Hello,

We rent floor-laying machines to tiling contractors. Kneeling layers are hard to find, so we want a mobile robot that spreads the adhesive and lays large floor tiles by itself. We would buy 200 a year, and could pay about EUR 85,000 each.

The usual tile is 800 x 800 x 10.5 mm and weighs 15.5 kg. The heaviest of that size weighs 30 kg. The robot should carry at least eight usual tiles and adhesive for all of them, laid in a full-width bed ridged with 10 mm notches. We expect 15 m² an hour between refills, with joint width and height steps within 1 mm. Screeds are up to 5 mm out under the machine, and it must keep all its wheels down while laying. There is no room to turn round between rows.

It travels between rooms at 0.5 m/s. Doors are 1.0 m wide and 2.1 m high. Goods lifts are 1.7 m deep and take 1,000 kg, so it must fit with its load aboard. A charge should last 6 hours, and our depots' 48 V, 30 A chargers have ten hours overnight.

Sites are dusty and wet, and other trades walk about. It must stop for people, keep hands from moving parts (ISO 13857, ISO 13854) and never tip over. The spreading end has to open for washing without tools. We have tools of our own, so please end the handling side in an ISO 9409-1-80-6-M8 flange.

We understand that you have sheet-metal, welding and machining shops, and regular suppliers of mouldings, forgings, castings, extrusions, gears, springs, rubber, heat treatment, coatings and electronics.

Kind regards,
Equipment purchasing

# The design

**What one row of tiles asks**

The machine must spread ahead of itself, set a tile in the bed and back away. At 15 m² an hour a 0.64 m² tile may take 2.5 minutes, so the motions can be slow and the gears high. With the comb's teeth on the screed, the notches are 11.5 mm high and fill half the width, so the bed averages 5.7 mm: 3.7 l a tile.

**Where tiles, adhesive and arm go**

A gantry would lift well, but its legs must straddle an 800 mm tile and would stand on the finished row beside it. I choose a six-axis arm that reaches over the front.

Tiles lie on a 33° slope at the front of the body, nine deep. A flat stack would be 78 mm longer (800 - 800 cos 33° - 94.5 sin 33°) and free to slide while driving; on the slope the tiles settle against a ledge.

The arm stands behind them, 780 mm from the front, where its mass balances the tile held out ahead. Laying needs 780 + 188 (spreader) + 400 (half a tile) + 40 = about 1,410 mm of reach. With the tool offset and the height of the shoulder, that puts the first wrist axis about 1,370 mm from the shoulder. Links of 730 and 815 mm keep the elbow bent there.

**Moving sideways on a rough screed**

Two driven wheels with castors would have to turn round to change rows. Four driven wheels, each steered 100° either way, move straight sideways. Each gives 50 N·m on a 100 mm radius, so 2,000 N together, 23 % of the loaded weight.

Soft springs would let the tile sway. Each wheel's mount slides with two poles, which also stop it turning, against springs preloaded to about 2.1 kN. The mean wheel load is 906 × 9.81 / 4 = 2.2 kN, so the chassis works close to its stops, yet a wheel can give 12 mm to a hump.

Frame members are sawn S235 box section, welded up with a 10 mm floor plate. Forks are laser cut and folded. Steering gears are C45, hobbed with hardened teeth.

**Feeding and combing the adhesive**

A hopper on the spreader would hang 33 l, or 53 kg, ahead of the front wheels. Instead a 46 l tank stands at the rear over a bought 12 l/min mortar pump, which delivers a tile's 3.7 l in 19 s. A steel pipe and a hose lead forward. In the spreader an auger with opposite hands carries the adhesive to both ends.

Two ball-screw lifts move the spreader from 20 mm below to 80 mm above its drawn height. Each holds 360 N, against about 400 N in all for spreader and contents. Laser receivers level the comb. Wetted sheet parts are laser-cut 304, folded and TIG welded where their shape needs it.

**An arm for 46 kg**

The gripper weighs about 16 kg, so the flange carries 46 kg. Industrial arms of that class weigh several hundred kilograms and need a mains cabinet; ours is about 134 kg and runs on 48 V.

With the tool 1.7 m out, the shoulder holds, from estimated masses, 767 N·m for tile and gripper, 213 for the wrists, 334 for the forearm and 71 for the upper arm: about 1,390 N·m. A 12.7 N·m motor through 160:1 at 78 % gives 1,585 N·m; the joint is rated at 1,570. Its brake holds 16 × 160 = 2,560 N·m. The elbow needs about 640 of its 1,090 N·m. The first wrist needs up to 255 of 260 N·m with a 30 kg tile on edge, which is tight.

Motor, hollow strain wave gear, brake, encoder and driver form one cartridge per joint, built on the bench. The gears' crossed rollers carry the load.

**Holding and placing the tile**

Four 120 mm suction cups, 424 mm apart, hold the tile about halfway out to its corners. At half vacuum they pull about 1,700 N (4 × 8,500 mm² × 0.05 MPa), against 294 N of tile. Rubber isolators let small vibrators settle the tile without shaking the arm. Two cameras near neighbouring corners measure joint width and height step. The plates are laser-cut 6061.

**What the price decides**

Machining the arm's housings from billet wastes most of the metal, and die-casting tools would not pay at 200 to 400 pieces a year. They are sand cast in A356 and machined only where parts seat or screw on. Three joints share one motor size and three another; the first two wrists share a housing, and three drums share a cover.

Body panels are flat or simply folded sheet. Moulds are kept for ABS pieces such as the 800 wheel shrouds a year. The joints' rotor shafts, motor cans and output flanges are turned.

**Power, cables and stopping**

The 48 V, 243 Ah battery lies low between the axles. At an estimated mean of 1.4 kW it lasts 11,664 / 1,400 = 8.3 h when new. Its 42.3 l case has to hold 276 Wh a litre, which lithium-ion cells of 500 Wh a litre and more allow.

Supply and bus pass from joint to joint, mostly through the hollow shafts. The gripper's cable and vacuum hose run in a conduit outside the forearm, whose loop cannot follow every wrist angle, so the controller limits the wrists while the gripper is on.

Scanners and stop buttons act through a safety relay, which opens the drives' contactor and their torque-off lines.

**Building and servicing**

The frame is welded and coated first. Then come lifts, wheel modules, electrics, pump and tank, spreader, arm and gripper, with side panels and magazine last. The battery slides out sideways. Two knobs and two swing hooks free the spreader's gate with its comb.

**Against the brief**

- Tiles aboard: met, nine. The magazine is meant for 165 kg, so only five of the heaviest.
- Adhesive: met, 33 l needed for nine tiles, 46 l to the brim. The rest fills hollows of 2 mm on average.
- 30 kg tile: to be tested. The masses are estimates, and with the tile on edge the first wrist has only 2 % in hand.
- 15 m² an hour: to be tested. A planned two-minute cycle gives 19.
- Joints within 1 mm: to be tested.
- Wheels down on 5 mm: to be tested; estimated good for 6 mm.
- Changing rows without turning: met, the wheels steer past 90°.
- Doors: met. Height is 1,980 mm with the gripper over the magazine and the upper arm nearly upright (1,135 + 727 + 118). Width is 828 mm over the skids and about 870 with the slack conduit.
- Lift: met in length, mass to be weighed. Length is about 1,490 mm with the gripper parked over a full stack, and mass about 666 kg empty and 906 kg loaded, which leaves less than a tenth on estimated masses.
- 0.5 m/s: met, 290°/s on a 100 mm radius.
- Six hours: to be tested, since the mean power is an estimate. A 180 Ah battery would last 6.2 h new and run flat, but only 4.9 h at 80 % of capacity, the usual end of life. With a tenth in reserve even then, six hours take 6 × 1,400 / 0.8 / 0.9 / 48 = 243 Ah. The cells of a 180 Ah battery would need 570 × 243 / 180 = 770 mm in a bay 714 mm long, so ours are denser and hold 35 % more in the same space.
- Charging: met, 243 / 30 = 8.1 h, which leaves 1.9 of the ten hours for the final taper.
- Washing: met at the spreader. The tank's guard grid is screwed down and is rinsed in place.
- Hands: met at the tank, where 38 mm squares lie 403 mm above the feed screw and ISO 13857 asks for 200. The lift hood's edge stays 40 mm above the raised spreader's roof, because fingers need 25 mm and the cables tied there take up to 15. Centred on their posts, the laser receivers would rise past the hood with a gap of only 5 mm, so their plates carry them 20 mm further ahead, which leaves 25 mm and lets the gate come off beneath them. Missed at the spreader: no switch stops the auger when the gate is off, so the robot must be switched off first, and the hose coupling rises past the hood with a gap of only 6 mm. A safety switch on the gate, in series with the stop buttons, must stop the auger; its place and its cable past the lifts have to be worked out. The spreader is also open below, and raised it leaves the auger 95 mm above the floor (45 - 30 + 80), within a hand's reach, so a second safety switch must stop the auger whenever the spreader is up. It must act on the auger's torque-off lines alone, because the robot drives with the spreader raised. The coupling must come 19 mm forward, where its pipe would meet the wall that holds the gate, so inlet, wall and hose need a new layout. Missed at the lifts too: with the spreader lowered, a hand fits under the hood from the side, where 140 mm are open (205 - 65), and reaches the ball nuts, which rise to 5 mm below their shelves (334 - 329). Bellows between hood and spreader must keep hands out; their place among the cables has to be worked out. Missed at the wheels as well: the steering gears mesh uncovered 342 mm above the floor, where a hand reaches them from under the side rails, so they need covers, whose shape around the springs is still to be drawn. Stopping for people is to be tested.
- Never tipping: missed as yet, since it rests on a safety controller that is still to be designed in. The arm stands 34 mm behind the rear axle. With an empty magazine and 30 kg at full reach to the rear, the centre of mass would leave the wheels. A safety-rated zone must keep wrist and tool ahead and within 1,700 mm; the empty gripper may leave that sector, but only within 1,200 mm. The safety relay cannot read the joints, so a safety controller must watch them and the gripper's vacuum, and open the torque-off lines early enough for the arm to stop inside its zone. A missing vacuum signal, as with another tool, must count as a held tile. How it reads the joints safely, and how far the arm runs on, have to be worked out, and the whole needs a tilt test. The changes that this section still asks for, which are the auger's two switches, the hose coupling's new place, the bellows under the hood, the steering gears' covers, the safety controller and the spreader's narrower steel with its lips, aren't in the model that follows, which stays unreleased until all of them are in.
- Tool flange: met, six M8 threads on an 80 mm circle.
- Dust and wet: to be tested; the cabinet is cooled with filtered outside air.
- EUR 85,000: not costed. The sand castings, shared joints and plain sheet serve it.

The full-width bed is met on open floor but missed beside a finished row, because the skids stand 14 mm outside the tile on each side. Beside a finished row the spreader must run off centre, which leaves a narrow strip of that edge uncombed. Below a finished tile's surface, the spreader's steel must end one notch, 10 mm, inside the tile's edges, with soft lips to comb the rest, because steel out to 800 mm would leave only the joint's width for steering error and could push the fresh row. Trials must show whether lips and pressing fill the strip without moving that row.

design.py (build123d, millimetres) builds the pieces and their assembly, and ends with product, the parts list, where each made piece names the folder of its shop programs. Its other words: bodies: what moves as one, the first standing still; joins: how the copies of a body hold; joints: a tree, each at 0 in the pose drawn; stops: copies that meet at the end of a range; loops: pins that close a linkage; couples: gears, screws, belts and cables; rolls: how it runs on the floor; springs: their two ends; order: each copy with the way it comes from, and how far; show: about six seconds of the product at work; along: threaded on before the wire is fixed; carries: the load of its use; yearly: how many are made in a year; spec: the ratings, loads, sizes and flows of such a product; drives: what moves each axis; tools: tool points with their payload; harnesses: wires and cables with their ends, holds and runs, cut to length; tolerances: datums, sizes and fits that matter, by piece. Part 1 of 5:

FILE: design.py
"""Mobile floor tile laying robot: steered chassis, tile magazine, adhesive spreader, six-axis arm and vacuum gripper."""

import math
from contextlib import contextmanager
from types import SimpleNamespace as Sizes

from build123d import *


def sin(degrees):
    return math.sin(math.radians(degrees))


def cos(degrees):
    return math.cos(math.radians(degrees))


def tan(degrees):
    return math.tan(math.radians(degrees))


def ring(pcd, count, start=0.0):
    """Spots on a bolt circle."""
    return [(pcd / 2 * cos(start + 360 * k / count), pcd / 2 * sin(start + 360 * k / count)) for k in range(count)]


def grid(us, vs):
    """Spots in rows and columns."""
    return [(u, v) for u in us for v in vs]


def both(size, middle=0.0):
    """The two places at this distance from a middle."""
    return (middle - size, middle + size)


def around(centre, spots):
    return [(centre[0] + u, centre[1] + v) for u, v in spots]


def corners(at):
    return [(at, at), (-at, at), (-at, -at), (at, -at)]


def swung(p, angle):
    """The point p turned about the origin."""
    return (p[0] * cos(angle) - p[1] * sin(angle), p[0] * sin(angle) + p[1] * cos(angle), *p[2:])


# ---------------------------------------------------------------- Standards and fits
PITCH = {3: 0.5, 4: 0.7, 5: 0.8, 6: 1, 8: 1.25, 10: 1.5, 12: 1.75}
CLEAR = {3: 3.4, 4: 4.5, 5: 5.5, 6: 6.6, 8: 9, 10: 11, 12: 13.5}
CAP_HEAD = {3: (5.5, 2.5), 4: (7, 3), 5: (8.5, 4), 6: (10, 5), 8: (13, 6), 10: (16, 8), 12: (18, 10)}  # ISO 4762: head, key
BUTTON_HEAD = {3: (5.7, 2), 4: (7.6, 2.5), 5: (9.5, 3), 6: (10.5, 4)}  # ISO 7380
SUNK_HEAD = {5: (11.2, 3), 6: (13.44, 4), 8: (17.92, 5)}  # ISO 10642
SHOULDER_SCREW = {10: (8, 13, 16, 7), 16: (12, 18, 24, 11)}  # ISO 7379: thread, its length, head, its height
CIRCLIP_24 = Sizes(d=24, t=1.2, band=3, lug=4.4, eye=2, groove=22.9, wide=1.3, land=1.7, room=35)  # DIN 471
CIRCLIP_44 = Sizes(d=44, t=1.75, band=4.6, lug=6.6, eye=2.5, groove=41.5, wide=1.85, land=3.8, room=60)  # DIN 471
HUB_WASHER = (24, 13, 2.5)  # ISO 7089 M12
CLINCH_HOLE = 5.4  # for an M4 self-clinching nut
DOWEL_SEAT = 7.98  # grips an 8 m6 pin
JOURNAL = 0.015  # m5, over a bearing's bore
SLIP = 0.05  # play of a pilot or a bonded seat, taken off the shaft
PRESS = 0.09  # interference of aluminium in aluminium
LEAD_IN = 0.5
DRAFT = 1.5

# ---------------------------------------------------------------- Frame and covers; the front is at -x, the near side at -y
LENGTH, HALF_WIDTH, SKIRT_Z, DECK_Z, DECK_LIP, SHEET = 1120, 375, 360, 900, 16, 2
TUBE = Sizes(side=40, wall=5, r=7.5)
FRAME_HALF, FRAME_END = HALF_WIDTH - SHEET, LENGTH - SHEET
RAIL = Sizes(y=FRAME_HALF - TUBE.side / 2, z=320, high=100, screw_z=376, screws=(-480, -160, 160, 480))
FLOOR = Sizes(t=10, z=RAIL.z + RAIL.high, top=RAIL.z + RAIL.high + 10, way=32, ways=((225, 65), (825, 0), (42, -95), (32, -157), (42, 295), (444, 310), (1030, -60), (32, 157), (535, 262)))
WALL = Sizes(t=6, top=535, apron_z=120, tongue_z=90, tongue=(-28, 14), apron_half=308, ways=((-170, 235), (280, 300), (288, 205), (-95, 340)), way_d=26)
FRAME_MID = (WALL.t + FRAME_END) / 2
PEDESTAL = Sizes(t=25, front=552, half=370, top=DECK_Z - SHEET, screws=grid((640, 1090), (-270, 20)), dowel=8.02, dowel_slot=12, dowel_deep=12)
POST = Sizes(xs=(PEDESTAL.front + TUBE.side / 2, FRAME_END - TUBE.side / 2), mid_y=32, inset=14, high=PEDESTAL.top - PEDESTAL.t - FLOOR.top, screws=(-180, 180))
TILE = Sizes(side=800, t=10.5, stacked=9)
MAGAZINE = Sizes(slope=33, foot=(-65, 500), t=4, long=730, tongue=78, ledge=100, pad=4, ledge_half=290, corner=(45, 60), screws=(140, 400, 660))
LEDGE_PLATE = Sizes(half=175, z=(12, 84), window=(110, 20), window_z=36, screws=grid((-150, 0, 150), [68]))
DOOR = Sizes(bottom=397, top=868, rear=1020, rim=42, gap=1.5, near_front=224, far_front=35, latch=(695, 838), latch_d=22, pull=(690, 796), hinge_zs=(480, 780), hinge_holes=(14, 16))
GRIP_SLOT = Sizes(at=(102, 441), long=110, wide=24)
BUMPER = Sizes(at=(755, 378), d=34)
SIDE_LAMP = Sizes(at=(190, 556), long=120, wide=26)
VENTS = Sizes(pitch=22, long=36, wide=5, fields=((600, 9, (690, 740)), (100, 5, (465,))))
EYE = Sizes(wide=56, high=100, bar=12, t=20, spots=((190, 1), (850, 1), (850, -1)))
BAY = Sizes(x=(282, 606), half=360, z=65, t=5, lip=28, screw_zs=(110, 270), runners=(-100, 100), runner_t=6, screw_top=5.2, grip_z=125, door_screws=grid(both(124), [84]))
BAY_X = sum(BAY.x) / 2
BATTERY = Sizes(wide=308, long=570, high=241, strip=2.5, buffer=4, buffers=grid(both(110), [120]), socket_z=135, sockets={"load": 0, "key": 45, "charge": 100})
CROSS_XS = (BAY.x[0] + TUBE.side / 2 - 8, BAY.x[1] - TUBE.side / 2 + 8, FRAME_END - TUBE.side / 2)

# ---------------------------------------------------------------- Wheel module; +y points inboard
WHEEL = Sizes(xs=(146, 746), y=215, d=200, wide=64, rim_d=170, room_d=150, web=10, pilot=63, pcd=46)
TRACTION = Sizes(gear_d=90, flange_d=124, flange_t=8, pcd=108, motor_d=96, end=112)
FORK = Sizes(t=10, r=15, top=300, leg_y=54, wide=140, way_z=222)
SHROUD = Sizes(wide=156, top=303.5, shut_off=4, centre=113, face_y=-80, deep=42, wall=4, r=12, screws=(-45, 45), hole=12, hole_z=175)
SLEW = Sizes(bore=40, split=84, d=124, high=18, step=3, inner_pcd=62, outer_pcd=106)
MOUNT = Sizes(t=12, z=FORK.top + SLEW.high + SLEW.step, r=72, ear=26, tongue=36)
MOUNT_TOP = MOUNT.z + MOUNT.t
STEER = Sizes(module=2, disc=66, idler=40, pinion=22, z=342, face=14, backlash=0.12, hub=80, way=30, pin=16, bush=20, flange=26, shaft=14, key=5, keyway=2.3, pilot=40, pcd=52, body=60, long=170)
IDLER_Y = STEER.module * (STEER.disc + STEER.idler) / 2
PINION_Y = IDLER_Y + STEER.module * (STEER.idler + STEER.pinion) / 2
POLE = Sizes(x=98, d=25, collar=30, travel=12, cap=38, cap_t=5)
GUIDE = Sizes(flange=68, t=8, barrel=40, high=50, bore=28, pcd=55)
SPRING = Sizes(wire=8, outer=48, coils=5, free=87, fitted=FLOOR.z - GUIDE.t - MOUNT_TOP)  # 2.1 kN a wheel: the chassis works on its stops, and a wheel gives to a hump before another lifts
WHEEL_SPOTS = grid(WHEEL.xs, both(WHEEL.y))

# ---------------------------------------------------------------- Adhesive supply
TANK = Sizes(x=(625, 1072), y=(70, 345), top=1000, slope=55, bottom=530, throat=15, sump=172, t=2, rim=10, rim_t=3, lap=5, foam=10, gasket=7, lid_t=1.5, lid_slot=(90, 24), skirt=11, ear=30, ear_t=3, ear_long=160, ear_screws=(-55, 55))
TANK_Y = sum(TANK.y) / 2
EAR_HOLE = TANK.ear / 2 + 2
TANK_GRID = Sizes(z=920, t=5, play=1, opening=38, pitch=44, counts=(9, 6))  # keeps hands from the feed screw, ISO 13857
PUMP = Sizes(y=(TANK.y[0] + TANK.sump) / 2, z=480, outlet=400, casing=585, end=1112, mouth=TANK.bottom - TANK.rim_t - TANK.gasket, trough=80, screw=74, pitch=70, feet=((500, -48), (500, 48), (885, 68)))
PIPE = Sizes(d=38, wall=2, r=80, cross_x=118, out=(-300, 462), nose=-14)
UNION = Sizes(d=48, flange=62, t=5, screws=corners(24)[1::2], reach=118, tail=28, rise=22)
HOSE = Sizes(d=42, bore=32, coupling=20)

# ---------------------------------------------------------------- Spreader and its lifts
SPREADER = Sizes(half=406, end_t=4, back=-45, front=-140, nose=-180, low=6, roof=85, top=175, t=4, flange=28, knee=56, skid=14, inlet_x=-103, inlet_top=202, knobs=(-215, 215), knob_z=146, sensors=(-335, 335))
GATE_LATCH = Sizes(ys=(-285, 285), z=110, reach=48, base=2, high=5, stud=12, neck=6)
AUGER = Sizes(x=-94, z=45, d=60, shaft=20, pitch=60, t=3, flight=(5, 350), ends=(-386, 402), pin=-362, screws=corners(17)[::2], case=(48, 36), top=168)
HANGER = Sizes(wide=30, t=15, z=(8, 112), pin=10, pin_zs=(21, 99), washer=4, spring=2)
JUNCTION = Sizes(y=(-70, -20), z=(50, 120), deep=30, screws=grid((-60, -30), [64]))
COMB = Sizes(slope=50, lip=36, start=8, long=60, notch=10, t=2, screw=22, screws=(-360, -180, 0, 180, 360))
RECEIVER = Sizes(x=-130, y=175, z=180, d=62, high=112, foot=70, holes=28, post=30, post_x=-110, t=4)  # foot and post pass 25 ahead of the hood
LIFT = Sizes(y=225, travel=(-20, 80), lead=5, x=-42, rail_y=-42, rail=(103, 333), motor_y=55.5, tension=1.5, leg=(-26, -16), slide=58.8, slide_zs=(157, 219), nut_z=233, shelf=(334, 349), pulley=19.1, pulley_high=19, set_screw_z=4, pilot=30,
             rail_screws=range(118, 333, 40), shelf_screws=(-25, 30))
WORK_LIGHT = Sizes(at=(288, 154), size=(40, 34), deep=30, screws=grid([0], both(24)))
HOOD = Sizes(front=-70, half=310, z=(SPREADER.roof + LIFT.travel[1] + 40, 375), t=1.5, screw_y=280, screw_zs=(222, 270, 318))  # 25 is left for fingers, ISO 13854, over 15 of cables

# ---------------------------------------------------------------- Electrics
CABINET = Sizes(at=(415, -132), size=(250, 386), high=190, lid=18, lid_screw=(-18, 10), foam=6, gasket=3.8, lid_play=0.8, rail_x=-72, board_x=40, feet=grid((-16, 108), (-176, 176)), gland_z=145, low_gland_z=112)
FAN = Sizes(at=(-40, 112), hole=80, frame=92, deep=28)
IO_BOARD = Sizes(size=(110, 270), holes=grid((-49, 49), (-129, -43, 43, 129)), z=12, y=-25)
IO_SOCKETS = {"rear drives": (2, 86), "arm": (10, 54), "arm bus": (-8, 54), "tool": (4, 24), "side lamp": (4, -4), "lidar": (6, -32), "stop": (4, -60), "beacon": (4, -88), "vacuum": (4, -116), "reset": (24, -74),
              "front drives": (-40, 92), "front sensors": (-39, 38), "converter": (-40, 5), "contactor": (-40, -11), "safety relay": (-39, -44), "scanners": (-40, -84), "computer": (-24, -104), "fan": (-40, -114), "supply": (10, 121)}
IO_NETS = {"rear drives": "+48V_REAR +48V_REAR +48V_REAR GND GND GND CANH CANL STO1 STO2", "front drives": "+48V_FRONT +48V_FRONT +48V_FRONT GND GND GND CANH CANL STO1 STO2",
           "arm": "GND +48V_ARM", "arm bus": "CANH_ARM CANL_ARM STO1 STO2", "tool": "+24V_TOOL GND CANH_TOOL CANL_TOOL", "computer": "+24V_PC GND CANH CANL CANH_ARM CANL_ARM CANH_TOOL CANL_TOOL",
           "front sensors": "+24V_SENSORS GND OSSD3 OSSD4 OSSD5 OSSD6 FIELD1 FIELD2 TEST1 CHAIN1 TEST2 CHAIN2", "lidar": "+24V_AUX GND OSSD1 OSSD2 FIELD1 FIELD2", "stop": "CHAIN1 STOP1 CHAIN2 STOP2", "reset": "TEST1 RESET",
           "safety relay": "+24V_AUX GND STOP1 STOP2 RESET TEST1 TEST2 MIRROR STO1 STO2", "scanners": "OSSD1 OSSD2 OSSD3 OSSD4 OSSD5 OSSD6 FIELD1 FIELD2", "contactor": "STO1 GND TEST2 MIRROR",
           "side lamp": "+24V_AUX LAMP", "beacon": "+24V_AUX BEACON", "vacuum": "+24V_AUX VACUUM", "fan": "+24V_PC GND", "converter": "+24V GND", "supply": "GND +48V"}
GLANDS = {"rear drives": 12, "arm": 11, "tool": 6, "side lamp": 5, "lidar": 6, "stop": 5, "reset": 5, "beacon": 5, "vacuum": 5, "front drives": 12, "front sensors": 8, "battery": 15, "antenna": 5}  # what each grips
TWIN_GLAND = 13
DIN_UNITS = {"Contactor": (150, 54, 66), "Main breaker": (100, 36, 66), "Converter": (40, 70, 58), "Safety relay": (-20, 45, 70), "Computer": (-105, 120, 50)}  # y, width, height
HUB = Sizes(wide=56, long=156, high=26, ports=grid((-14, 14), (-50, -25, 0, 25, 50)), trunk=1, heavy=6, screws=(-71, 71), spots=((200, -40, 0), (640, -57, 90), (55, 45, 0)))
VACUUM_PUMP = Sizes(at=(985, -265), feet=grid((-45, 45), (-32, 32)))
BEACON = Sizes(at=(1096, -318), high=350)  # outside the sweep of the shoulder's conduit
STOP_AT, RESET_AT, KEY_AT, FRONT_STOP_AT, LIDAR_HOLES = (-200, 800), (-265, 800), (292, 540), (-352, 460), (-48, 48)
CHARGE = Sizes(at=(262, 630), d=40, flange=64, screws=corners(25))
ANTENNA = Sizes(at=(-280, 710), d=48, high=18, stud=12, stud_long=12, gland_y=-169)
SCANNER = Sizes(x=36, d=54, high=66)
BOARD_T = 1.6

# ---------------------------------------------------------------- Arm; in each joint z = 0 is the cartridge's seat, -z the output, +x the neck
BASE_AT, SHOULDER_Z, UPPER_ARM, FOREARM = (780, -85), 1135, 730, 815
SWING, LEAN, BEND, TILT = 8.5, 28.5, 96, 10.5

# Frameless motors with their shafts, brakes, encoders and drivers
LARGE = Sizes(name="Large", can=146, play=0.15, flange=10, end=78, stator=(130, 76), pack=(14, 72), rotor=52, bearing=(45, 68, 12), bearing_z=-7, bore=34, wave=25, tube=(31.5, 26),
              shield=14, screw=4, pcd=138, lead=(57, 12), brake=(100, 28), brake_pcd=88, clip=CIRCLIP_44, encoder=16, standoff=65, board=(146, 118, 30), torque=12.7, rpm=800, amps=20)
SMALL = Sizes(name="Small", can=88, play=0.12, flange=7, end=40, stator=(76, 46), pack=(8, 34), rotor=28, bearing=(25, 37, 7), bearing_z=-5, bore=19, wave=17, tube=(16.5, 14),
              shield=9, screw=3, pcd=82, lead=(33, 7), brake=(57, 17), brake_pcd=50, clip=CIRCLIP_24, encoder=15, standoff=40, board=(90, 76, 16), torque=2.1, rpm=1800, amps=8)
DRIVER_SOCKETS = {"J1": (27, 8), "J3": (27, -7), "J2": (14, -30), "J4": (0, -30), "J5": (-31, 0), "J6": (-14, -31), "J7": (0, 31), "J8": (33, 8)}  # on the small board; spread in proportion on the large
MOTOR_SOCKET_PEG = (-52.9, -8.2)
CODE_HUB = 5

# Strain wave units with crossed roller output bearings. rated: motor x ratio x 0.78, or the gear's own limit if that is less
SIZE_58 = Sizes(name="Size 58", motor=LARGE, ratio=160, d=226, t=37, pcd=204, bolt=(10, 65, 12), body=180, face=-78, hub=144, hub_pcd=116, hub_bolt=(12, 35, 12), rated=1570, peak=2370, speed=30, grams=(8300, 4500, 1600),
                seal=(206, 10), spigot=176, spigot_end=-105, floor=16, recess=138, radial=(8, 35, 12))
SIZE_50 = Sizes(name="Size 50", motor=LARGE, ratio=160, d=200, t=28, pcd=182, bolt=(8, 50, 12), body=162, face=-69, hub=124, hub_pcd=96, hub_bolt=(12, 35, 8), rated=1090, peak=1530, speed=30, grams=(5200, 2700, 1000),
                seal=None)
SIZE_32 = Sizes(name="Size 32", motor=SMALL, ratio=160, d=138, t=12, pcd=125, bolt=(6, 30, 8), body=111, face=-46, hub=80, hub_pcd=55, hub_bolt=(8, 20, 8), rated=260, peak=390, speed=60, grams=(1900, 800, 300),
                seal=(124, 7), spigot=110, spigot_end=-66, floor=9, recess=74, radial=(5, 20, 8))
SIZE_25 = Sizes(name="Size 25", motor=SMALL, ratio=100, d=110, t=12, pcd=101, bolt=(4, 30, 8), body=91, face=-46, hub=66, hub_pcd=36, hub_bolt=(6, 20, 6), rated=120, peak=200, speed=100, grams=(950, 400, 150),
                seal=(100, 6), spigot=100, spigot_end=-68, floor=10, recess=50, radial=None)
TOOL_FACE = Sizes(pcd=80, bolts=6, pilot=50, dowel=8)  # ISO 9409-1-80-6-M8

DRUM = Sizes(d=236, cover=100, wall=5, flute=11, screw_pcd=218, lug=6, rubber=1, gasket=0.8)
BASE = Sizes(gear=SIZE_58, d=DRUM.d, front=-82, end=137, wall=8, rim=18, seat=20, waist=DRUM.d, boss=240, foot=(292, -3, 17), foot_pcd=266, neck=None, ways=((-15, 90), (15, 90)), way_d=20)  # its bearing takes the shoulder's moment
SHOULDER = Sizes(gear=SIZE_58, d=DRUM.d, front=-45, end=227, wall=8, rim=18, seat=20, neck=Sizes(z=111, root=216, d=216, long=137, socket=176, deep=22, way=156, room=188, blend=2), ways=((90, 183),), way_d=25)
ELBOW = Sizes(gear=SIZE_50, d=DRUM.d, front=-36, end=142, wall=8, rim=18, seat=20, neck=Sizes(z=60, root=142, d=142, long=130, socket=94, deep=6, way=76, room=76, blend=5))
WRIST = Sizes(gear=SIZE_32, d=152, front=-50, end=142, wall=5, rim=14, seat=16, neck=Sizes(z=30, root=130, d=130, long=90, socket=110, deep=15, way=26, room=26, blend=5))
HAND = Sizes(gear=SIZE_25, d=122, front=-48, end=130, wall=5, rim=11, seat=16, neck=Sizes(z=48, root=100, d=130, long=82, socket=110, deep=15, way=44, room=44, blend=0), seam=108, slant=17)
CAP = Sizes(wall=3, dome=30, hand_top=140)
ARM = Sizes(ends=(106, 100), half=(84, 78), gears=(SHOULDER.gear, ELBOW.gear), hub=196, recess=3, ways=(40, 25), spot_face=24.5, web=(10, 18), pad=16, deep=100, nose=44, wall=8, cover=(95, 665), cover_t=2, bosses=(125, 380, 635), holders=(150, 560), holder_y=-36, holder=52, side_z=58, side_way=348, side_holder=605)
ARM_BOX = Sizes(span=(180, 530), roof=7, throat=54, haunch=16, blend=16, root=4, ways=((ARM.holder_y, ARM.web[1] + ARM.holder), (20, 42)), way_d=35, hand_hole=(90, 56))  # under the cover
TUBE_ARM = Sizes(d=110, wall=7.5, flange=10, spigot=45, bond=0.3, bore=80, pcd=126, clamps=(240, 565))
CONDUIT = Sizes(bore=20, d=27, off=86, holder=22, turn=55)
BASE_SEAT_Z = SHOULDER_Z - SHOULDER.neck.long - 1 + BASE.front

# ---------------------------------------------------------------- Gripper; z = 0 is the tool face
GRIPPER = Sizes(drop=430, top=170, top_t=12, plate_z=-335, plate_t=8, plate=175, ear=(150, 234), strut=28, strut_top=62, strut_foot=180, strut_screw=4)
FOOT = Sizes(at=198, block=68, high=30, holes=26, under=34, t=10, cup_at=212, cup=120, tail=100, vibrator=75)
OUTRIGGER = Sizes(start=56, joint=285, reach=490, wide=44, t=12, screws=grid([68], (-13, 13)), splice=(110, 6), splice_screws=grid((-42, -18, 18, 42), [0]))
CAMERA = Sizes(side=54, waist=58, body=115, hood=96, high=160, wall=3, root=1.5, screws=(-18, 18))
TOOL_BOX = Sizes(size=(280, 260), high=72, posts=grid((-120, 120), (-110, 110)), plug=(-15, 70), hub=(0, -50), valve=(70, 60), notch=98)
TOOL_PLUG = Sizes(size=(73, 43), base=28, high=108, holes=42)
PRESS_BOX = Sizes(side=250, posts=corners(105), post=75, pad=10, pad_side=190)
RESERVOIR = Sizes(at=(-20, -35), d=60, long=160, drop=35, screws=grid([0], both(40)))
RANGER_AT = (-42, 153)


# ---------------------------------------------------------------- Features; each works on the part that is being built
CUT = Mode.SUBTRACT
SIDE, FRONT = Plane.XZ, Plane.YZ  # (x, z) with its normal toward -y; (y, z) with its normal toward +x


def outline(points, plane=Plane.XY, corner=fillet):
    """A polygon; a third number at a point rounds or chamfers that corner."""
    if sum(a[0] * b[1] - b[0] * a[1] for a, b in zip(points, [*points[1:], points[0]])) < 0:
        points = points[::-1]
    with BuildSketch(plane) as sketch:
        Polygon(*[p[:2] for p in points], align=None)
        for p in points:
            if len(p) > 2 and p[2]:
                corner(sketch.vertices().sort_by_distance((p[0], p[1], 0))[0], p[2])
    return sketch.sketch


def prism(points, start, end, plane=Plane.XY, mode=Mode.ADD):
    """An outline, extruded along the plane's normal."""
    extrude(outline(points, plane.offset(start)), end - start, dir=plane.z_dir, mode=mode)


def block(us, vs, ws, r=0, plane=Plane.XY, mode=Mode.ADD):
    """A rectangle with corner radius r, extruded."""
    prism([(us[0], vs[0], r), (us[1], vs[0], r), (us[1], vs[1], r), (us[0], vs[1], r)], *ws, plane, mode)


def rod(d, start, end, spots=((0, 0),), plane=Plane.XY, mode=Mode.ADD):
    """Round bosses along the plane's normal."""
    with BuildSketch(plane.offset(start)) as sketch:
        with Locations(*spots):
            Circle(d / 2)
    extrude(sketch.sketch, end - start, dir=plane.z_dir, mode=mode)


def drill(d, start, end, spots=((0, 0),), plane=Plane.XY):
    """Holes; one of a thread's own diameter is tapped."""
    rod(d, start, end, spots, plane, CUT)


def sunk(thread, top, deep, spots=((0, 0),), plane=Plane.XY):
    """Countersunk clearance holes, down from the height top."""
    head, shank = SUNK_HEAD[thread][0], CLEAR[thread]
    for at in spots:
        turned((0, 1), (head + 2, 1), (shank, (shank - head) / 2), (shank, -deep), (0, -deep), plane=Plane(plane.location * Pos(*at, top)), mode=CUT)


def slot(long, wide, start, end, spots=((0, 0),), plane=Plane.XY, angle=0, mode=CUT):
    with BuildSketch(plane.offset(start)) as sketch:
        with Locations(*spots):
            SlotOverall(long, wide, rotation=angle)
    extrude(sketch.sketch, end - start, dir=plane.z_dir, mode=mode)


def hexagon(flats, start, end, mode=Mode.ADD):
    prism(ring(flats / cos(30), 6), start, end, mode=mode)


def turned(*points, plane=Plane.XY, corner=chamfer, mode=Mode.ADD):
    """A profile of (diameter, height[, chamfer]), revolved about the plane's normal."""
    half = Plane(plane.origin, plane.x_dir, -plane.y_dir)
    revolve(outline([(p[0] / 2, *p[1:]) for p in points], half, corner), Axis(plane.origin, plane.z_dir), mode=mode)


def sleeve(outside, inside, start, end, plane=Plane.XY):
    turned((inside, start), (outside, start), (outside, end), (inside, end), plane=plane)


def folded(points, t, r, start, end, plane=Plane.XY):
    """Sheet along a bent line, its metal to the left of the line, with inside radius r."""
    ways = [(Vector(*b) - Vector(*a)).normalized() for a, b in zip(points, points[1:])]
    near, far = [], []
    for p, a, b in zip(points, [ways[0], *ways], [*ways, ways[-1]]):
        turn, mitre = a.cross(b).Z, Vector(-a.Y - b.Y, a.X + b.X) * (t / (1 + a.dot(b)))
        radii = (0, 0) if abs(turn) < 1e-9 else (r + t, r) if turn > 0 else (r, r + t)
        near.append((*p, radii[0]))
        far.append((p[0] + mitre.X, p[1] + mitre.Y, radii[1]))
    prism(near + far[::-1], start, end, plane)


def pan(size, high, t):
    """A sheet on z = 0 with four flanges folded up; they meet edge to edge above relieved corners."""
    a, b, relief = size[0] / 2, size[1] / 2, 2 * t + 0.5
    folded([(-a, high), (-a, 0), (a, 0), (a, high)], t, t, *both(b - relief), SIDE)
    folded([(-b, high), (-b, 0), (b, 0), (b, high)], t, t, *both(a - relief), FRONT)
    for side in (-1, 1):
        block(both(t / 2, side * (a - t / 2)), both(b - t - 0.3), (relief, high))
        block(both(a - t - 0.3), both(t / 2, side * (b - t / 2)), (relief, high))


def box_tube(wide, high, start, end, plane):
    block(both(wide / 2), both(high / 2), (start, end), TUBE.r, plane)
    block(both(wide / 2 - TUBE.wall), both(high / 2 - TUBE.wall), (start, end), TUBE.r - TUBE.wall, plane, CUT)


def radial(d, z, count, start=0.0, plane=Plane.XY):
    """Planes that touch a cylinder, evenly spaced round it, their normals outward."""
    return [Plane(plane.location * Rot(0, 0, start + 360 * k / count) * Pos(d / 2, 0, z) * Rot(0, 90, 0)) for k in range(count)]


def flatted_bore(d, start, end):
    """A bore with the flat of a rotor shaft."""
    with BuildSketch(Plane.XY.offset(start)) as sketch:
        Circle(d / 2)
        with Locations((d - 1, 0)):
            Rectangle(d, d, mode=CUT)
    extrude(sketch.sketch, end - start, mode=CUT)


def flight(outside, inside, pitch, t, start, end, left=False, plane=Plane.XY):
    """A conveyor screw's helical blade along the plane's normal."""
    path = Edge.make_helix(pitch, end - start, outside / 2, (0, 0, start), lefthand=left)
    section = outline([(inside / 2, start - t / 2), (outside / 2, start - t / 2), (outside / 2, start + t / 2), (inside / 2, start + t / 2)], SIDE)
    add(plane.location * Solid.sweep(section.face(), path, is_frenet=True))


def spur(teeth, start, end):
    """Involute teeth of the steering train, 20 degrees, one centred on +x."""
    pitch = STEER.module * teeth / 2
    base, root, tip = pitch * cos(20), pitch - 1.25 * STEER.module, pitch + STEER.module
    roll = lambda r: math.degrees(math.sqrt((r / base) ** 2 - 1) - math.acos(base / r)) if r > base else 0
    half = lambda r: 90 / teeth - math.degrees(STEER.backlash / 2 / pitch) + roll(pitch) - roll(r)
    point = lambda r, k, side: (r * cos(360 * k / teeth + side * half(r)), r * sin(360 * k / teeth + side * half(r)))
    flank = (max(base, root), pitch, tip)
    with BuildSketch(Plane.XY.offset(start)) as sketch:
        edges = []
        for k in range(teeth):
            for side in (-1, 1):
                edges.append(Edge.make_three_point_arc(*[point(r, k, side) for r in flank]))
                if base > root:
                    edges.append(Edge.make_line(point(root, k, side), point(base, k, side)))
            edges += [Edge.make_line(point(tip, k, -1), point(tip, k, 1)), Edge.make_line(point(root, k, 1), point(root, k + 1, -1))]
        make_face(edges)
    extrude(sketch.sketch, end - start, dir=(0, 0, 1))


# ---------------------------------------------------------------- Standard parts
def make_cap_screw(d, long):
    with BuildPart() as part:
        turned((0, -long), (d, -long, 0.1 * d), (d, 0), (CAP_HEAD[d][0], 0), (CAP_HEAD[d][0], d, 0.1 * d), (0, d))
        hexagon(CAP_HEAD[d][1], 0.45 * d, d, CUT)
    return part.part


def make_button_screw(d, long):
    head, key = BUTTON_HEAD[d]
    with BuildPart() as part:
        turned((0, -long), (d, -long, 0.1 * d), (d, 0), (head, 0), (0.92 * head, 0.22 * d), (0.48 * head, 0.55 * d), (0, 0.55 * d))
        hexagon(key, 0.15 * d, d, CUT)
    return part.part


def make_sunk_screw(d, long):
    head, key = SUNK_HEAD[d]
    with BuildPart() as part:
        turned((0, -long), (d, -long, 0.1 * d), (d, (d - head) / 2), (head, 0), (0, 0))
        hexagon(key, -0.44 * d, 0, CUT)
    return part.part


def make_shoulder_screw(d, long):
    """The shoulder from z = 0 up, the thread below."""
    thread, deep, head, high = SHOULDER_SCREW[d]
    with BuildPart() as part:
        turned((0, -deep), (thread, -deep, 1), (thread, 0), (d - SLIP, 0), (d - SLIP, long), (head, long), (head, long + high, 1), (0, long + high))
        hexagon(d / 2, long + high - 5, long + high, CUT)
    return part.part


def make_standoff(d, long, stud):
    with BuildPart() as part:
        hexagon(1.5 * d + 1, 0, long)
        rod(d, -stud, 0)
        drill(d, long - 10, long)
    return part.part


def make_nut(d, flats, high):
    with BuildPart() as part:
        hexagon(flats, 0, high)
        drill(d, 0, high)
    return part.part


def make_lock_nut():
    with BuildPart() as part:
        hexagon(7, 0, 3.2)
        turned((0, 3.2), (6.6, 3.2), (5.6, 5), (0, 5))
        drill(4, 0, 5)
    return part.part


def make_clinch_nut():
    with BuildPart() as part:
        turned((4, -0.9), (CLINCH_HOLE, -0.9), (CLINCH_HOLE, 0), (7.9, 0), (7.9, 2), (4, 2))
    return part.part


def make_ring(outside, inside, high):
    with BuildPart() as part:
        sleeve(outside, inside, 0, high)
    return part.part


def make_bearing_ring(size, outer):
    bore, d, wide = size
    split = bore + 0.32 * (d - bore)
    return make_ring(d, split + 0.4, wide) if outer else make_ring(split, bore, wide)


def make_dowel(d, long):
    with BuildPart() as part:
        turned((0, 0), (d, 0, 0.1 * d), (d, long, 0.1 * d), (0, long))
    return part.part


def make_circlip(c):
    eyes = grid([(c.groove + c.lug) / 2], both(c.lug / 2 + 0.5))
    with BuildPart() as part:
        sleeve(c.groove + 2 * c.band, c.groove, 0, c.t)
        rod(c.lug, 0, c.t, eyes)
        block((0, c.d), both(0.75), (0, c.t), mode=CUT)
        drill(c.eye, 0, c.t, eyes)
    return part.part


def gland_thread(grip):
    return 20 if grip > 6 else 12


def make_gland(bore):
    thread = gland_thread(bore)
    with BuildPart() as part:
        hexagon(thread + 4, 0, 4)
        turned((0, -7), (thread, -7), (thread, 4), (thread + 3, 4), (thread + 3, 16, 2), (0, 16))
        drill(bore, -7, 16)
    return part.part


def make_tie_mount():
    with BuildPart() as part:
        block(both(9.5), both(9.5), (0, 2), 2)
        block(both(5), both(3), (0, 5))
        block(both(2.5), both(3), (2, 3.6), mode=CUT)
    return part.part


def make_grommet(hole, t):
    with BuildPart() as part:
        turned((hole - 5, -2), (hole + 6, -2), (hole + 6, 0), (hole, 0), (hole, t), (hole + 6, t), (hole + 6, t + 2), (hole - 5, t + 2))
    return part.part


def make_arm_grommet():
    hole = ARM.ways[0]
    with BuildPart() as part:
        turned((hole - 8, -8), (hole + 0.4, -8, 1), (hole + 0.4, 0), (hole + 8, 0), (hole + 8, 2), (12, 2), (12, 0), (hole - 8, 0))
    return part.part


# ---------------------------------------------------------------- Frame
def slope_z(x, under=MAGAZINE.t):
    """The height at x of a plane that lies so far under the lowest tile."""
    return MAGAZINE.foot[1] + (x - MAGAZINE.foot[0]) * tan(MAGAZINE.slope) - under / cos(MAGAZINE.slope)


SLOPE = Pos(MAGAZINE.foot[0], 0, MAGAZINE.foot[1]) * Rot(0, -MAGAZINE.slope, 0)
RAFTER_DEPTH = MAGAZINE.t + TUBE.side / 2
RAFTER_ENDS = [(x - MAGAZINE.foot[0] - RAFTER_DEPTH * sin(MAGAZINE.slope)) / cos(MAGAZINE.slope) for x in (WALL.t, PEDESTAL.front)]
RAFTER_SCREWS = (200, 600)
GUIDE_SPOTS = [(x + dx, y) for x, y in WHEEL_SPOTS for dx in both(POLE.x)]
GUIDE_SCREWS = ring(GUIDE.pcd, 2, 90)
FLOOR_WAYS = [*WHEEL_SPOTS, *FLOOR.ways]


def make_side_rail():
    with BuildPart() as part:
        box_tube(TUBE.side, RAIL.high, *both((FRAME_END - WALL.t) / 2), FRONT)
        drill(5, 0, TUBE.side / 2, grid(RAIL.screws, [RAIL.screw_z - RAIL.z - RAIL.high / 2]), SIDE)
        drill(8, -RAIL.high / 2, 0, grid(both(FRAME_MID - SCANNER.x), [0]))
    return part.part


def make_cross_tube():
    with BuildPart() as part:
        box_tube(TUBE.side, TUBE.side, *both(RAIL.y - TUBE.side / 2), SIDE)
        drill(5, -TUBE.side / 2, 0, grid([0], LIDAR_HOLES))
    return part.part


def make_post():
    with BuildPart() as part:
        box_tube(TUBE.side, TUBE.side, *both(POST.high / 2), Plane.XY)
        for plane in (SIDE, FRONT):
            drill(5, 0, TUBE.side / 2, grid([0], POST.screws), plane)
    return part.part


def make_rafter():
    with BuildPart() as part:
        box_tube(TUBE.side, TUBE.side, RAFTER_ENDS[0] - 30, RAFTER_ENDS[1] + 30, FRONT)
        for at, keep in zip(RAFTER_ENDS, (Keep.TOP, Keep.BOTTOM)):
            split(bisect_by=Plane((at, 0, 0), z_dir=(cos(MAGAZINE.slope), 0, -sin(MAGAZINE.slope))), keep=keep)
        drill(5, 0, TUBE.side / 2, grid(MAGAZINE.screws, [0]))
        drill(5, *both(TUBE.side / 2), grid(RAFTER_SCREWS, [0]), SIDE)
    return part.part


def cabinet_screws():
    """The holes that the cabinet shares with the floor: its feet, the DIN rail's and the board's."""
    return CABINET.feet, grid([CABINET.rail_x], both(182)), around((CABINET.board_x, IO_BOARD.y), IO_BOARD.holes)


def make_floor_plate():
    t = FLOOR.t
    with BuildPart() as part:
        block((WALL.t, FRAME_END), both(FRAME_HALF), (0, t))
        drill(GUIDE.barrel + 0.5, 0, t, GUIDE_SPOTS)
        drill(CLEAR[6], 0, t, [p for at in GUIDE_SPOTS for p in around(at, GUIDE_SCREWS)])
        drill(FLOOR.way, 0, t, FLOOR_WAYS)
        for d, spots in zip((6, 5, 3), cabinet_screws()):
            drill(d, 0, t, around(CABINET.at, spots))
        drill(8, 0, t, around((0, PUMP.y), PUMP.feet))
        drill(5, 0, t, around(VACUUM_PUMP.at, VACUUM_PUMP.feet))
        drill(4, 0, t, [p for *at, turn in HUB.spots for p in around(at, [swung((0, y), turn) for y in HUB.screws])])
    return part.part


def make_front_wall():
    w = WALL
    with BuildPart() as part:
        half = [(w.apron_half, w.apron_z, 5), (w.apron_half, RAIL.z, 5), (FRAME_HALF, RAIL.z), (FRAME_HALF, w.top)]
        prism(half + [(-p[0], *p[1:]) for p in half[::-1]], 0, w.t, FRONT)
        drill(UNION.d + 1, 0, w.t, [PIPE.out], FRONT)
        drill(6, 0, w.t, around(PIPE.out, UNION.screws), FRONT)
        drill(w.way_d, 0, w.t, w.ways, FRONT)
        drill(22.3, 0, w.t, [FRONT_STOP_AT], FRONT)
        drill(4, 0, w.t, around(WORK_LIGHT.at, WORK_LIGHT.screws), FRONT)
        for y in both(LIFT.y):
            block([y + LIFT.rail_y + side for side in w.tongue], (w.tongue_z, w.apron_z + 10), (0, w.t), 5, FRONT)
            drill(3, 0, w.t, grid([y + LIFT.rail_y], LIFT.rail_screws), FRONT)
            drill(6, 0, w.t, around((y, 0), [LIFT_STOP]), FRONT)
            drill(CLEAR[6], 0, w.t, around((y, sum(LIFT.shelf) / 2), grid(LIFT.shelf_screws, [0])), FRONT)
    return part.part


def tank_screws():
    return grid((TANK.x[0] - EAR_HOLE, TANK.x[1] + EAR_HOLE), [TANK_Y + y for y in TANK.ear_screws])


def tank_opening(start, end, play):
    block((TANK.x[0] - play, TANK.x[1] + play), (TANK.y[0] - play, TANK.y[1] + play), (start, end), play, mode=CUT)


def make_pedestal_plate(slotted=True):
    t = PEDESTAL.t
    with BuildPart() as part:
        block((PEDESTAL.front, FRAME_END), both(PEDESTAL.half), (0, t))
        tank_opening(0, t, 4)
        drill(BASE.boss + 4, 0, t, [BASE_AT])
        drill(12, 0, t, around(BASE_AT, ring(BASE.foot_pcd, 8, 22.5)))
        locating, aligning = around(BASE_AT, ring(BASE.foot_pcd, 2))  # a hole and a slot for the base's dowels
        drill(PEDESTAL.dowel, 0, t, [locating])
        if slotted:
            slot(PEDESTAL.dowel_slot, PEDESTAL.dowel, t - PEDESTAL.dowel_deep, t, [aligning])
        drill(6, 0, t, PEDESTAL.screws + tank_screws())
        drill(20, 0, t, [BEACON.at])
    return part.part


def make_lashing_eye():
    with BuildPart() as part:
        prism([(-EYE.wide / 2, 0), (-EYE.wide / 2, -EYE.high, 20), (EYE.wide / 2, -EYE.high, 20), (EYE.wide / 2, 0)], *both(EYE.t / 2), SIDE)
        block(both(EYE.wide / 2 - EYE.bar), (EYE.bar - EYE.high, -EYE.bar - 4), both(EYE.t), 10, SIDE, CUT)
    return part.part


# ---------------------------------------------------------------- Battery bay
def make_battery_bay():
    (a, b), top = BAY.x, RAIL.z
    with BuildPart() as part:
        folded([(a, top), (a, BAY.z), (b, BAY.z), (b, top)], BAY.t, BAY.t, *both(BAY.half - BAY.t), SIDE)
        drill(5, a, b, grid([BAY.half - BAY.lip + 10], BAY.screw_zs), FRONT)
        drill(5, BAY.z, BAY.z + BAY.t, around((BAY_X, BATTERY_Y), grid(BAY.runners, both(250))))
    return part.part


BATTERY_Y = BAY.t - BAY.half + BATTERY.buffer + BATTERY.long / 2


def make_bay_end():
    with BuildPart() as part:
        prism([(BAY.x[0], RAIL.z), (BAY.x[0], BAY.z, 2 * BAY.t), (BAY.x[1], BAY.z, 2 * BAY.t), (BAY.x[1], RAIL.z)], BAY.half - BAY.t, BAY.half, SIDE)
    return part.part


def make_bay_door():
    a, b, y = BAY.x[0] - SHEET, BAY.x[1] + SHEET, BAY.half + 1
    with BuildPart() as part:
        folded([(b, y - BAY.lip), (b, y), (a, y), (a, y - BAY.lip)], SHEET, SHEET, BAY.z, RAIL.z - 2)
        drill(CLEAR[5], a, b, grid([BAY.half - BAY.lip + 10], BAY.screw_zs), FRONT)
        slot(GRIP_SLOT.long - 6, GRIP_SLOT.wide - 6, -y, SHEET - y, [(BAY_X, BAY.grip_z)], SIDE)
        drill(CLEAR[4], -y, SHEET - y, around((BAY_X, 0), BAY.door_screws), SIDE)
    return part.part


def make_door_bar():
    """Stiffens the foot of the bay door."""
    with BuildPart() as part:
        block(both(140), both(10), (0, 4), 3)
        drill(4, 0, 4, [(x, 0) for x, _ in BAY.door_screws])
    return part.part


def make_battery_runner():
    with BuildPart() as part:
        block(both(20), both(280), (0, BAY.runner_t))
        sunk(5, BAY.screw_top, BAY.screw_top, grid([0], both(250)))
    return part.part


def make_battery_strip():
    with BuildPart() as part:
        block(both(7.5), both(250), (0, BATTERY.strip))
    return part.part


def make_battery():
    half, reach = BATTERY.long / 2, BAY.half - BATTERY_Y - 1.5
    with BuildPart() as part:
        block(both(BATTERY.wide / 2), both(half), (0, BATTERY.high), 8)
        block(both(65), (half - 20, reach), (70, 90), 12)  # the handle, which the door holds in
        block(both(49), (half, reach - 16), (70, 90), mode=CUT)
        block((-30, 130), (half, half + 6), both(15, BATTERY.socket_z))  # sockets
    return part.part


# ---------------------------------------------------------------- Covers
def slant_ledge(inset):
    """Takes the upper corners off the magazine's ledge or its pad."""
    m, half = MAGAZINE, MAGAZINE.ledge_half - inset
    for side in (-1, 1):
        prism([(side * half, m.ledge - m.corner[1]), (side * half, m.ledge), (side * (half - m.corner[0]), m.ledge)], -m.t - m.pad, 0, FRONT, CUT)


def make_magazine():
    m = MAGAZINE
    with BuildPart() as part:
        folded([(-m.t - m.pad, m.ledge), (-m.t - m.pad, -m.t), (m.long, -m.t)], m.t, m.t, *both(m.ledge_half), SIDE)
        block((m.tongue, m.long), both(HALF_WIDTH), (-m.t, 0))
        slant_ledge(0)
        sunk(5, 0, m.t, grid(m.screws, both(RAIL.y)))
        drill(4, -m.t - m.pad, 0, LEDGE_PLATE.screws, FRONT)
    return part.part


def make_ledge_plate():
    p, face = LEDGE_PLATE, -MAGAZINE.t - MAGAZINE.pad
    with BuildPart() as part:
        block(both(p.half), p.z, (face - MAGAZINE.t, face), 6, FRONT)
        block(both(p.window[0] / 2), both(p.window[1] / 2, p.window_z), (face - MAGAZINE.t, face), 4, FRONT, CUT)
        drill(CLEAR[4], face - MAGAZINE.t, face, p.screws, FRONT)
    return part.part


def make_ledge_pad():
    with BuildPart() as part:
        block(both(MAGAZINE.ledge_half - 5), (4, MAGAZINE.ledge - 2), (-MAGAZINE.pad, 0), 4, FRONT)
        slant_ledge(5)
    return part.part


def door_outline(front, inset=0.0):
    top, rim = DOOR.top - inset, DOOR.rim + inset
    knee = MAGAZINE.foot[0] + (top - slope_z(MAGAZINE.foot[0], rim)) / tan(MAGAZINE.slope)
    points = [(front + inset, DOOR.bottom + inset), (DOOR.rear - inset, DOOR.bottom + inset), (DOOR.rear - inset, top), (knee, top), (front + inset, slope_z(front + inset, rim))]
    return [(*p, 8 - inset) for p in points]


def panel_screws():
    rafter = [(SLOPE * Pos(u, 0, -RAFTER_DEPTH)).position for u in RAFTER_SCREWS]
    return around((FRAME_MID, RAIL.screw_z), grid(RAIL.screws, [0])) + around((POST.xs[1], FLOOR.top + POST.high / 2), grid([0], POST.screws)) + [(p.X, p.Z) for p in rafter]


def hinge_screws(side):
    return [p for z in DOOR.hinge_zs for p in grid([DOOR.rear + side * DOOR.hinge_holes[0]], both(DOOR.hinge_holes[1], z))]


def make_side_panel(near):
    seam, knee = DECK_Z - DECK_LIP - 1, PEDESTAL.front - 1
    with BuildPart() as part:
        prism([(0, SKIRT_Z, 6), (LENGTH, SKIRT_Z, 6), (LENGTH, seam), (knee, seam), (knee, slope_z(knee, MAGAZINE.t + 0.5)), (0, slope_z(0, MAGAZINE.t + 0.5))], 0, SHEET, SIDE)
        prism(door_outline(DOOR.near_front if near else DOOR.far_front), 0, SHEET, SIDE, CUT)
        drill(CLEAR[5], 0, SHEET, panel_screws(), SIDE)
        drill(CLINCH_HOLE, 0, SHEET, hinge_screws(1), SIDE)
        if near:
            slot(GRIP_SLOT.long - 6, GRIP_SLOT.wide - 6, 0, SHEET, [GRIP_SLOT.at], SIDE)
    return part.part


def make_door(near):
    with BuildPart() as part:
        prism(door_outline(DOOR.near_front if near else DOOR.far_front, DOOR.gap), 0, SHEET, SIDE)
        drill(CLINCH_HOLE, 0, SHEET, hinge_screws(-1), SIDE)
        drill(DOOR.latch_d + 0.3, 0, SHEET, [DOOR.latch], SIDE)
        if not near:
            slot(SIDE_LAMP.long - 6, SIDE_LAMP.wide - 6, 0, SHEET, [SIDE_LAMP.at], SIDE, MAGAZINE.slope)
            slot(GRIP_SLOT.long - 6, GRIP_SLOT.wide - 6, 0, SHEET, [DOOR.pull], SIDE)
            for x, count, zs in VENTS.fields:
                slot(VENTS.long, VENTS.wide, 0, SHEET, grid([x + k * VENTS.pitch for k in range(count)], zs), SIDE, 90)
    return part.part


def make_deck_cover():
    low = DECK_Z - DECK_LIP
    with BuildPart() as part:
        folded([(HALF_WIDTH, low), (HALF_WIDTH, DECK_Z), (-HALF_WIDTH, DECK_Z), (-HALF_WIDTH, low)], SHEET, SHEET, PEDESTAL.front, LENGTH, FRONT)
        tank_opening(PEDESTAL.top, DECK_Z, 2)
        drill(BASE.foot[0] + 6, PEDESTAL.top, DECK_Z, [BASE_AT])
        drill(CLEAR[6], PEDESTAL.top, DECK_Z, PEDESTAL.screws + tank_screws())
        drill(22, PEDESTAL.top, DECK_Z, [BEACON.at])
    return part.part


def rear_screws():
    return grid(both(RAIL.y), [FLOOR.top + POST.high / 2 + z for z in POST.screws])


def make_rear_panel():
    with BuildPart() as part:
        block(both(FRAME_HALF - 0.5), (SKIRT_Z, PEDESTAL.top - 0.5), (0, SHEET), 2, FRONT)
        drill(CLEAR[5], 0, SHEET, rear_screws(), FRONT)
        drill(22.3, 0, SHEET, [STOP_AT, RESET_AT, KEY_AT], FRONT)
        drill(ANTENNA.stud + 0.3, 0, SHEET, [ANTENNA.at], FRONT)
        drill(CHARGE.d + 0.5, 0, SHEET, [CHARGE.at], FRONT)
        drill(CLEAR[4], 0, SHEET, around(CHARGE.at, CHARGE.screws), FRONT)
        slot(VENTS.long, VENTS.wide, 0, SHEET, grid([k * VENTS.pitch for k in range(-12, -2)], (500, 550)), FRONT, 90)
    return part.part


def make_hinge_leaf(side):
    """Lies on y = 0 and stands toward -y; side 1 is the frame's leaf with the pin."""
    reach, spread = DOOR.hinge_holes
    with BuildPart() as part:
        block(sorted((side * 5.5, side * 22)), (-3, 0), both(25))
        for span in ((-25, -10), (10, 25)) if side > 0 else (both(9.9),):
            rod(10, *span, [(0, -5.5)])
            block(sorted((side * 2, side * 6)), (-4, -1), span)
        rod(4 if side > 0 else 4.1, -25, 25, [(0, -5.5)], mode=Mode.ADD if side > 0 else CUT)
        drill(CLEAR[4], 0, 3, grid([side * reach], both(spread)), SIDE)
    return part.part


def make_latch_body():
    with BuildPart() as part:
        block(both(15), both(24), (0, 4), 6)
        rod(DOOR.latch_d, -8, 0)
        drill(12.1, -8, 4)
    return part.part


def make_latch_cam():
    with BuildPart() as part:
        turned((0, -11), (20, -11), (20, -8.1), (12, -8.1), (12, 2), (0, 2))
        block(both(4), both(4), (2, 7))  # square for the key
        prism([(0, -11), (20, -11), (26, -4.5), (37, -4.5), (37, -SHEET), (24, -SHEET), (18, -8.1), (0, -8.1)], -8, 8, FRONT)
    return part.part


def make_snap_insert(size, dished):
    """An oblong lamp or finger grip that snaps into 2 mm sheet under z = 0."""
    with BuildPart() as part:
        slot(size.long, size.wide, 0, 2 if dished else 7, mode=Mode.ADD)
        slot(size.long - 6.2, size.wide - 6.2, -8, 0, mode=Mode.ADD)
        prism([(size.wide / 2 - 2.5, -SHEET), (size.wide / 2 - 3.2, -7), (3.2 - size.wide / 2, -7), (2.5 - size.wide / 2, -SHEET)], *both(20), FRONT)
        slot(size.long - 9, size.wide - 9, *((-6.5, 2) if dished else (-8, 0)))
    return part.part


def make_bumper():
    with BuildPart() as part:
        turned((0, 0), (BUMPER.d, 0), (BUMPER.d - 4, 5, 3), (0, 5), corner=fillet)
    return part.part


# ---------------------------------------------------------------- Wheel module
AXLE_Z = WHEEL.d / 2
HUB_FACE = WHEEL.wide / 2 - WHEEL.web  # along the axle, z points outboard


def make_wheel_rim():
    w, half = WHEEL, WHEEL.wide / 2
    with BuildPart() as part:
        turned((24, half), (w.rim_d, half, 1), (w.rim_d, -half, 1), (w.room_d, -half, 1), (w.room_d, HUB_FACE - 3), (w.pilot, HUB_FACE - 3, LEAD_IN), (w.pilot, HUB_FACE), (24, HUB_FACE))
        drill(CLEAR[8], HUB_FACE, half, ring(w.pcd, 5))
    return part.part


def make_tyre():
    w, half = WHEEL, WHEEL.wide / 2
    with BuildPart() as part:
        turned((w.rim_d + SLIP, -half), (w.d, -half, 5), (w.d, half, 5), (w.rim_d + SLIP, half))
    return part.part


def make_traction_drive():
    t, back = TRACTION, -FORK.leg_y
    with BuildPart() as part:
        turned((0, HUB_FACE - 15), (WHEEL.pilot + 0.1, HUB_FACE - 15), (WHEEL.pilot + 0.1, HUB_FACE - 6), (t.gear_d, HUB_FACE - 6, 2), (t.gear_d, back), (t.flange_d, back),
               (t.flange_d, back - t.flange_t), (t.motor_d, back - t.flange_t), (t.motor_d, -t.end, 4), (0, -t.end))
        drill(CLEAR[6], back - t.flange_t, back, ring(t.pcd, 6))
    return part.part


def make_traction_output():
    with BuildPart() as part:
        rod(WHEEL.pilot - SLIP, HUB_FACE - 14.9, HUB_FACE)
        drill(8, HUB_FACE - 13, HUB_FACE, ring(WHEEL.pcd, 5))
    return part.part

def make_fork():
    f, nose = FORK, SHROUD.face_y + SHROUD.wall
    with BuildPart() as part:
        folded([(f.leg_y, AXLE_Z), (f.leg_y, f.top), (nose + 12, f.top)], f.t, f.r, *both(f.wide / 2), FRONT)
        block(both(f.wide / 2 - 12), (nose, nose + 12), (f.top - f.t, f.top))
        rod(f.wide, -f.leg_y, f.t - f.leg_y, [(0, AXLE_Z)], SIDE)
        drill(TRACTION.gear_d + 0.4, -f.leg_y, 0, [(0, AXLE_Z)], SIDE)
        drill(6, -f.leg_y, 0, around((0, AXLE_Z), ring(TRACTION.pcd, 6)), SIDE)
        drill(FLOOR.way, -f.leg_y, 0, [(0, f.way_z)], SIDE)
        drill(FLOOR.way, f.top - f.t, f.top)
        drill(8, f.top - f.t, f.top, ring(SLEW.inner_pcd, 4, 45))
        drill(5, -nose - 14, -nose, grid(SHROUD.screws, [f.top - f.t / 2]), SIDE)
    return part.part


def shroud_plan(z, inset):
    half = SHROUD.wide / 2 - inset
    with BuildSketch(Plane.XY.offset(z)) as sketch:
        with BuildLine():
            Polyline((half, 0), (half, SHROUD.top), (-half, SHROUD.top), (-half, 0))
            ThreePointArc((-half, 0), (0, -half), (half, 0))
        make_face()
    return sketch.sketch


def shroud_dish(inset=0, beyond=0):
    """The guard's outside or, inset by its wall, its room."""
    s = SHROUD
    top = s.top - s.centre + beyond
    with BuildPart() as part:
        loft([shroud_plan(z, inset + z * tan(2)) for z in (0, s.deep - inset)], ruled=True)
        fillet(part.edges().group_by(Axis.Z)[-1], s.r - inset)
        split(bisect_by=Plane((0, top, 0), z_dir=(0, cos(s.shut_off), sin(s.shut_off))), keep=Keep.BOTTOM)
    return part.part


def make_shroud():
    """A dished guard, open toward the wheel at z = 0 and toward the fork at its top."""
    s, dish, room = SHROUD, shroud_dish(), shroud_dish(SHROUD.wall, beyond=5)
    with BuildPart() as part:
        add(dish)
        add(room, mode=CUT)
        drill(CLEAR[5], s.deep - s.wall, s.deep, grid(s.screws, [FORK.top - FORK.t / 2 - s.centre]))
        drill(s.hole, s.deep - s.wall, s.deep, [(0, s.hole_z - s.centre)])
    return part.part


def make_slewing_inner():
    with BuildPart() as part:
        sleeve(SLEW.split, SLEW.bore, 0, SLEW.high)
        drill(CLEAR[8], 0, SLEW.high, ring(SLEW.inner_pcd, 4, 45))
    return part.part


def make_slewing_outer():
    with BuildPart() as part:
        sleeve(SLEW.d, SLEW.split + 0.1, SLEW.step, SLEW.step + SLEW.high)
        drill(6, SLEW.step, SLEW.step + SLEW.high, ring(SLEW.outer_pcd, 6))
    return part.part


def make_wheel_mount():
    m, t = MOUNT, MOUNT.t
    with BuildPart() as part:
        half = [(m.tongue, -m.r, 20), (POLE.x + m.ear, -m.ear, 15), (POLE.x + m.ear, m.ear, 15), (m.tongue, m.r, 20), (m.tongue, PINION_Y + m.tongue, 15)]
        prism(half + [(-p[0], *p[1:]) for p in half[::-1]], 0, t)
        drill(SLEW.split + 3, 0, t)
        drill(CLEAR[6], 0, t, ring(SLEW.outer_pcd, 6))
        drill(CLEAR[12], 0, t, grid(both(POLE.x), [0]))
        drill(SHOULDER_SCREW[STEER.pin][0], 0, t, [(0, IDLER_Y)])
        drill(STEER.pilot, 0, t, [(0, PINION_Y)])
        drill(CLEAR[5], 0, t, around((0, PINION_Y), ring(STEER.pcd, 4, 45)))
    return part.part


GEAR_TOP = STEER.z + STEER.face


def make_gear_blank(teeth, over=0, stock=0):
    """The turned shape of a steering gear, at its height above the floor. stock is left in the bore for grinding."""
    tip, ring_top, pilot = STEER.module * (teeth + 2) + over, FORK.top + SLEW.high, SLEW.bore - SLIP
    with BuildPart() as part:
        if teeth == STEER.disc:
            turned((STEER.way, GEAR_TOP, 1), (STEER.way, ring_top - 5), (pilot, ring_top - 5, LEAD_IN), (pilot, ring_top), (STEER.hub, ring_top), (STEER.hub, STEER.z), (tip, STEER.z), (tip, GEAR_TOP))
        else:
            bore = (STEER.bush if teeth == STEER.idler else STEER.shaft) - stock
            turned((bore, GEAR_TOP, LEAD_IN), (bore, MOUNT_TOP + 2, LEAD_IN), (28, MOUNT_TOP + 2), (28, STEER.z), (tip, STEER.z), (tip, GEAR_TOP))
    return part.part


def make_steering_gear(teeth):
    blank = make_gear_blank(teeth, over=2)
    with BuildPart() as part:
        spur(teeth, FORK.top, GEAR_TOP)
        add(blank, mode=Mode.INTERSECT)
        if teeth == STEER.disc:
            drill(CLEAR[8], FORK.top, GEAR_TOP, ring(SLEW.inner_pcd, 4, 45))
        if teeth == STEER.pinion:
            block((0, STEER.shaft / 2 + STEER.keyway), both(STEER.key / 2), (MOUNT_TOP, GEAR_TOP), mode=CUT)  # DIN 6885
    return part.part


def make_idler_bush():
    with BuildPart() as part:
        turned((STEER.pin, 0), (STEER.flange, 0), (STEER.flange, 2), (STEER.bush + 0.06, 2), (STEER.bush + 0.06, 24.8), (STEER.pin, 24.8))
    return part.part


def make_steering_drive():
    with BuildPart() as part:
        rod(STEER.pilot - SLIP, 0, 3)
        rod(STEER.body, -65, 0)
        block(both(STEER.body / 2), both(STEER.body / 2), (-STEER.long, -65), 6)
        drill(STEER.shaft + 0.1, -20, 3)
        drill(5, -10, 0, ring(STEER.pcd, 4, 45))
    return part.part


def make_steering_shaft():
    top = GEAR_TOP - MOUNT.z - 0.5
    with BuildPart() as part:
        turned((0, -19.9), (STEER.shaft, -19.9), (STEER.shaft, 3.1), (18, 3.1), (18, MOUNT.t + 2), (STEER.shaft - 0.03, MOUNT.t + 2), (STEER.shaft - 0.03, top, LEAD_IN), (0, top))
        block((0, STEER.shaft / 2 + 2), both(STEER.key / 2 - 0.02), (MOUNT.t + 4, top - 2))
        drill(5, top - 12, top)
    return part.part


POLE_LONG = FLOOR.z + GUIDE.high - MOUNT_TOP


def make_guide_pole():
    collar = SPRING.fitted - POLE.travel
    with BuildPart() as part:
        turned((0, 0), (POLE.collar, 0, LEAD_IN), (POLE.collar, collar), (POLE.d - SLIP, collar), (POLE.d - SLIP, POLE_LONG, 1), (0, POLE_LONG))
        drill(12, 0, 26)
        drill(8, POLE_LONG - 22, POLE_LONG)
    return part.part


def make_guide_sleeve():
    g = GUIDE
    with BuildPart() as part:
        turned((POLE.d + 1, -g.t), (g.flange, -g.t, LEAD_IN), (g.flange, 0), (g.barrel, 0), (g.barrel, g.high, 1), (g.bore, g.high, LEAD_IN), (g.bore, 0), (POLE.d + 1, 0))
        drill(6, -g.t, 0, GUIDE_SCREWS)
    return part.part


def make_pole_cap():
    with BuildPart() as part:
        rod(POLE.cap, 0, POLE.cap_t)
        drill(CLEAR[8], 0, POLE.cap_t)
    return part.part


def make_wheel_spring():
    return make_ring(SPRING.outer, SPRING.outer - 2 * SPRING.wire, SPRING.fitted)


# ---------------------------------------------------------------- Adhesive supply
TANK_SPAN = (TANK.x[0] + TANK.t, TANK.x[1] - TANK.t)
TANK_SLOPE = [(TANK.sump, TANK.bottom + TANK.throat), (TANK.y[1], TANK.bottom + TANK.throat + (TANK.y[1] - TANK.sump) * tan(TANK.slope))]


def make_tank_end():
    (a, b), k = TANK.y, TANK
    with BuildPart() as part:
        prism([(a, k.top), (a, k.bottom), (k.sump, k.bottom), (*TANK_SLOPE[0], k.t), (*TANK_SLOPE[1], 2 * k.t), (b, k.top)], 0, k.t, FRONT)
    return part.part


def make_tank_shell():
    k = TANK
    with BuildPart() as part:
        folded([(k.sump, k.bottom), *TANK_SLOPE, (k.y[1], k.top)], k.t, k.t, *TANK_SPAN, FRONT)
    return part.part


def make_tank_back():
    with BuildPart() as part:
        block(TANK_SPAN, (TANK.y[0], TANK.y[0] + TANK.t), (TANK.bottom, TANK.top))
    return part.part


def make_tank_ear():
    with BuildPart() as part:
        prism([(0, 0), (TANK.ear, 0), (TANK.ear, TANK.ear_t), (TANK.ear_t, TANK.ear_t), (TANK.ear_t, TANK.ear), (0, TANK.ear)], *both(TANK.ear_long / 2), SIDE)
        drill(CLEAR[6], 0, TANK.ear_t, grid([EAR_HOLE], TANK.ear_screws))
    return part.part


def grid_screws():
    return grid(both((TANK_SPAN[1] - TANK_SPAN[0]) / 2 - EAR_HOLE), TANK.ear_screws)


def make_tank_grid():
    g = TANK_GRID
    with BuildPart() as part:
        with BuildSketch():
            RectangleRounded(*(b - a - 2 * (TANK.t + g.play) for a, b in (TANK.x, TANK.y)), 6)
            with GridLocations(g.pitch, g.pitch, *g.counts):
                RectangleRounded(g.opening, g.opening, 3, mode=CUT)
        extrude(amount=g.t)
        drill(CLEAR[6], 0, g.t, grid_screws())
    return part.part


def make_tank_lid():
    with BuildPart() as part:
        pan((TANK.x[1] - TANK.x[0] + 7, TANK.y[1] - TANK.y[0] + 7), TANK.skirt, TANK.lid_t)
        slot(*TANK.lid_slot, 0, TANK.lid_t)
    return part.part
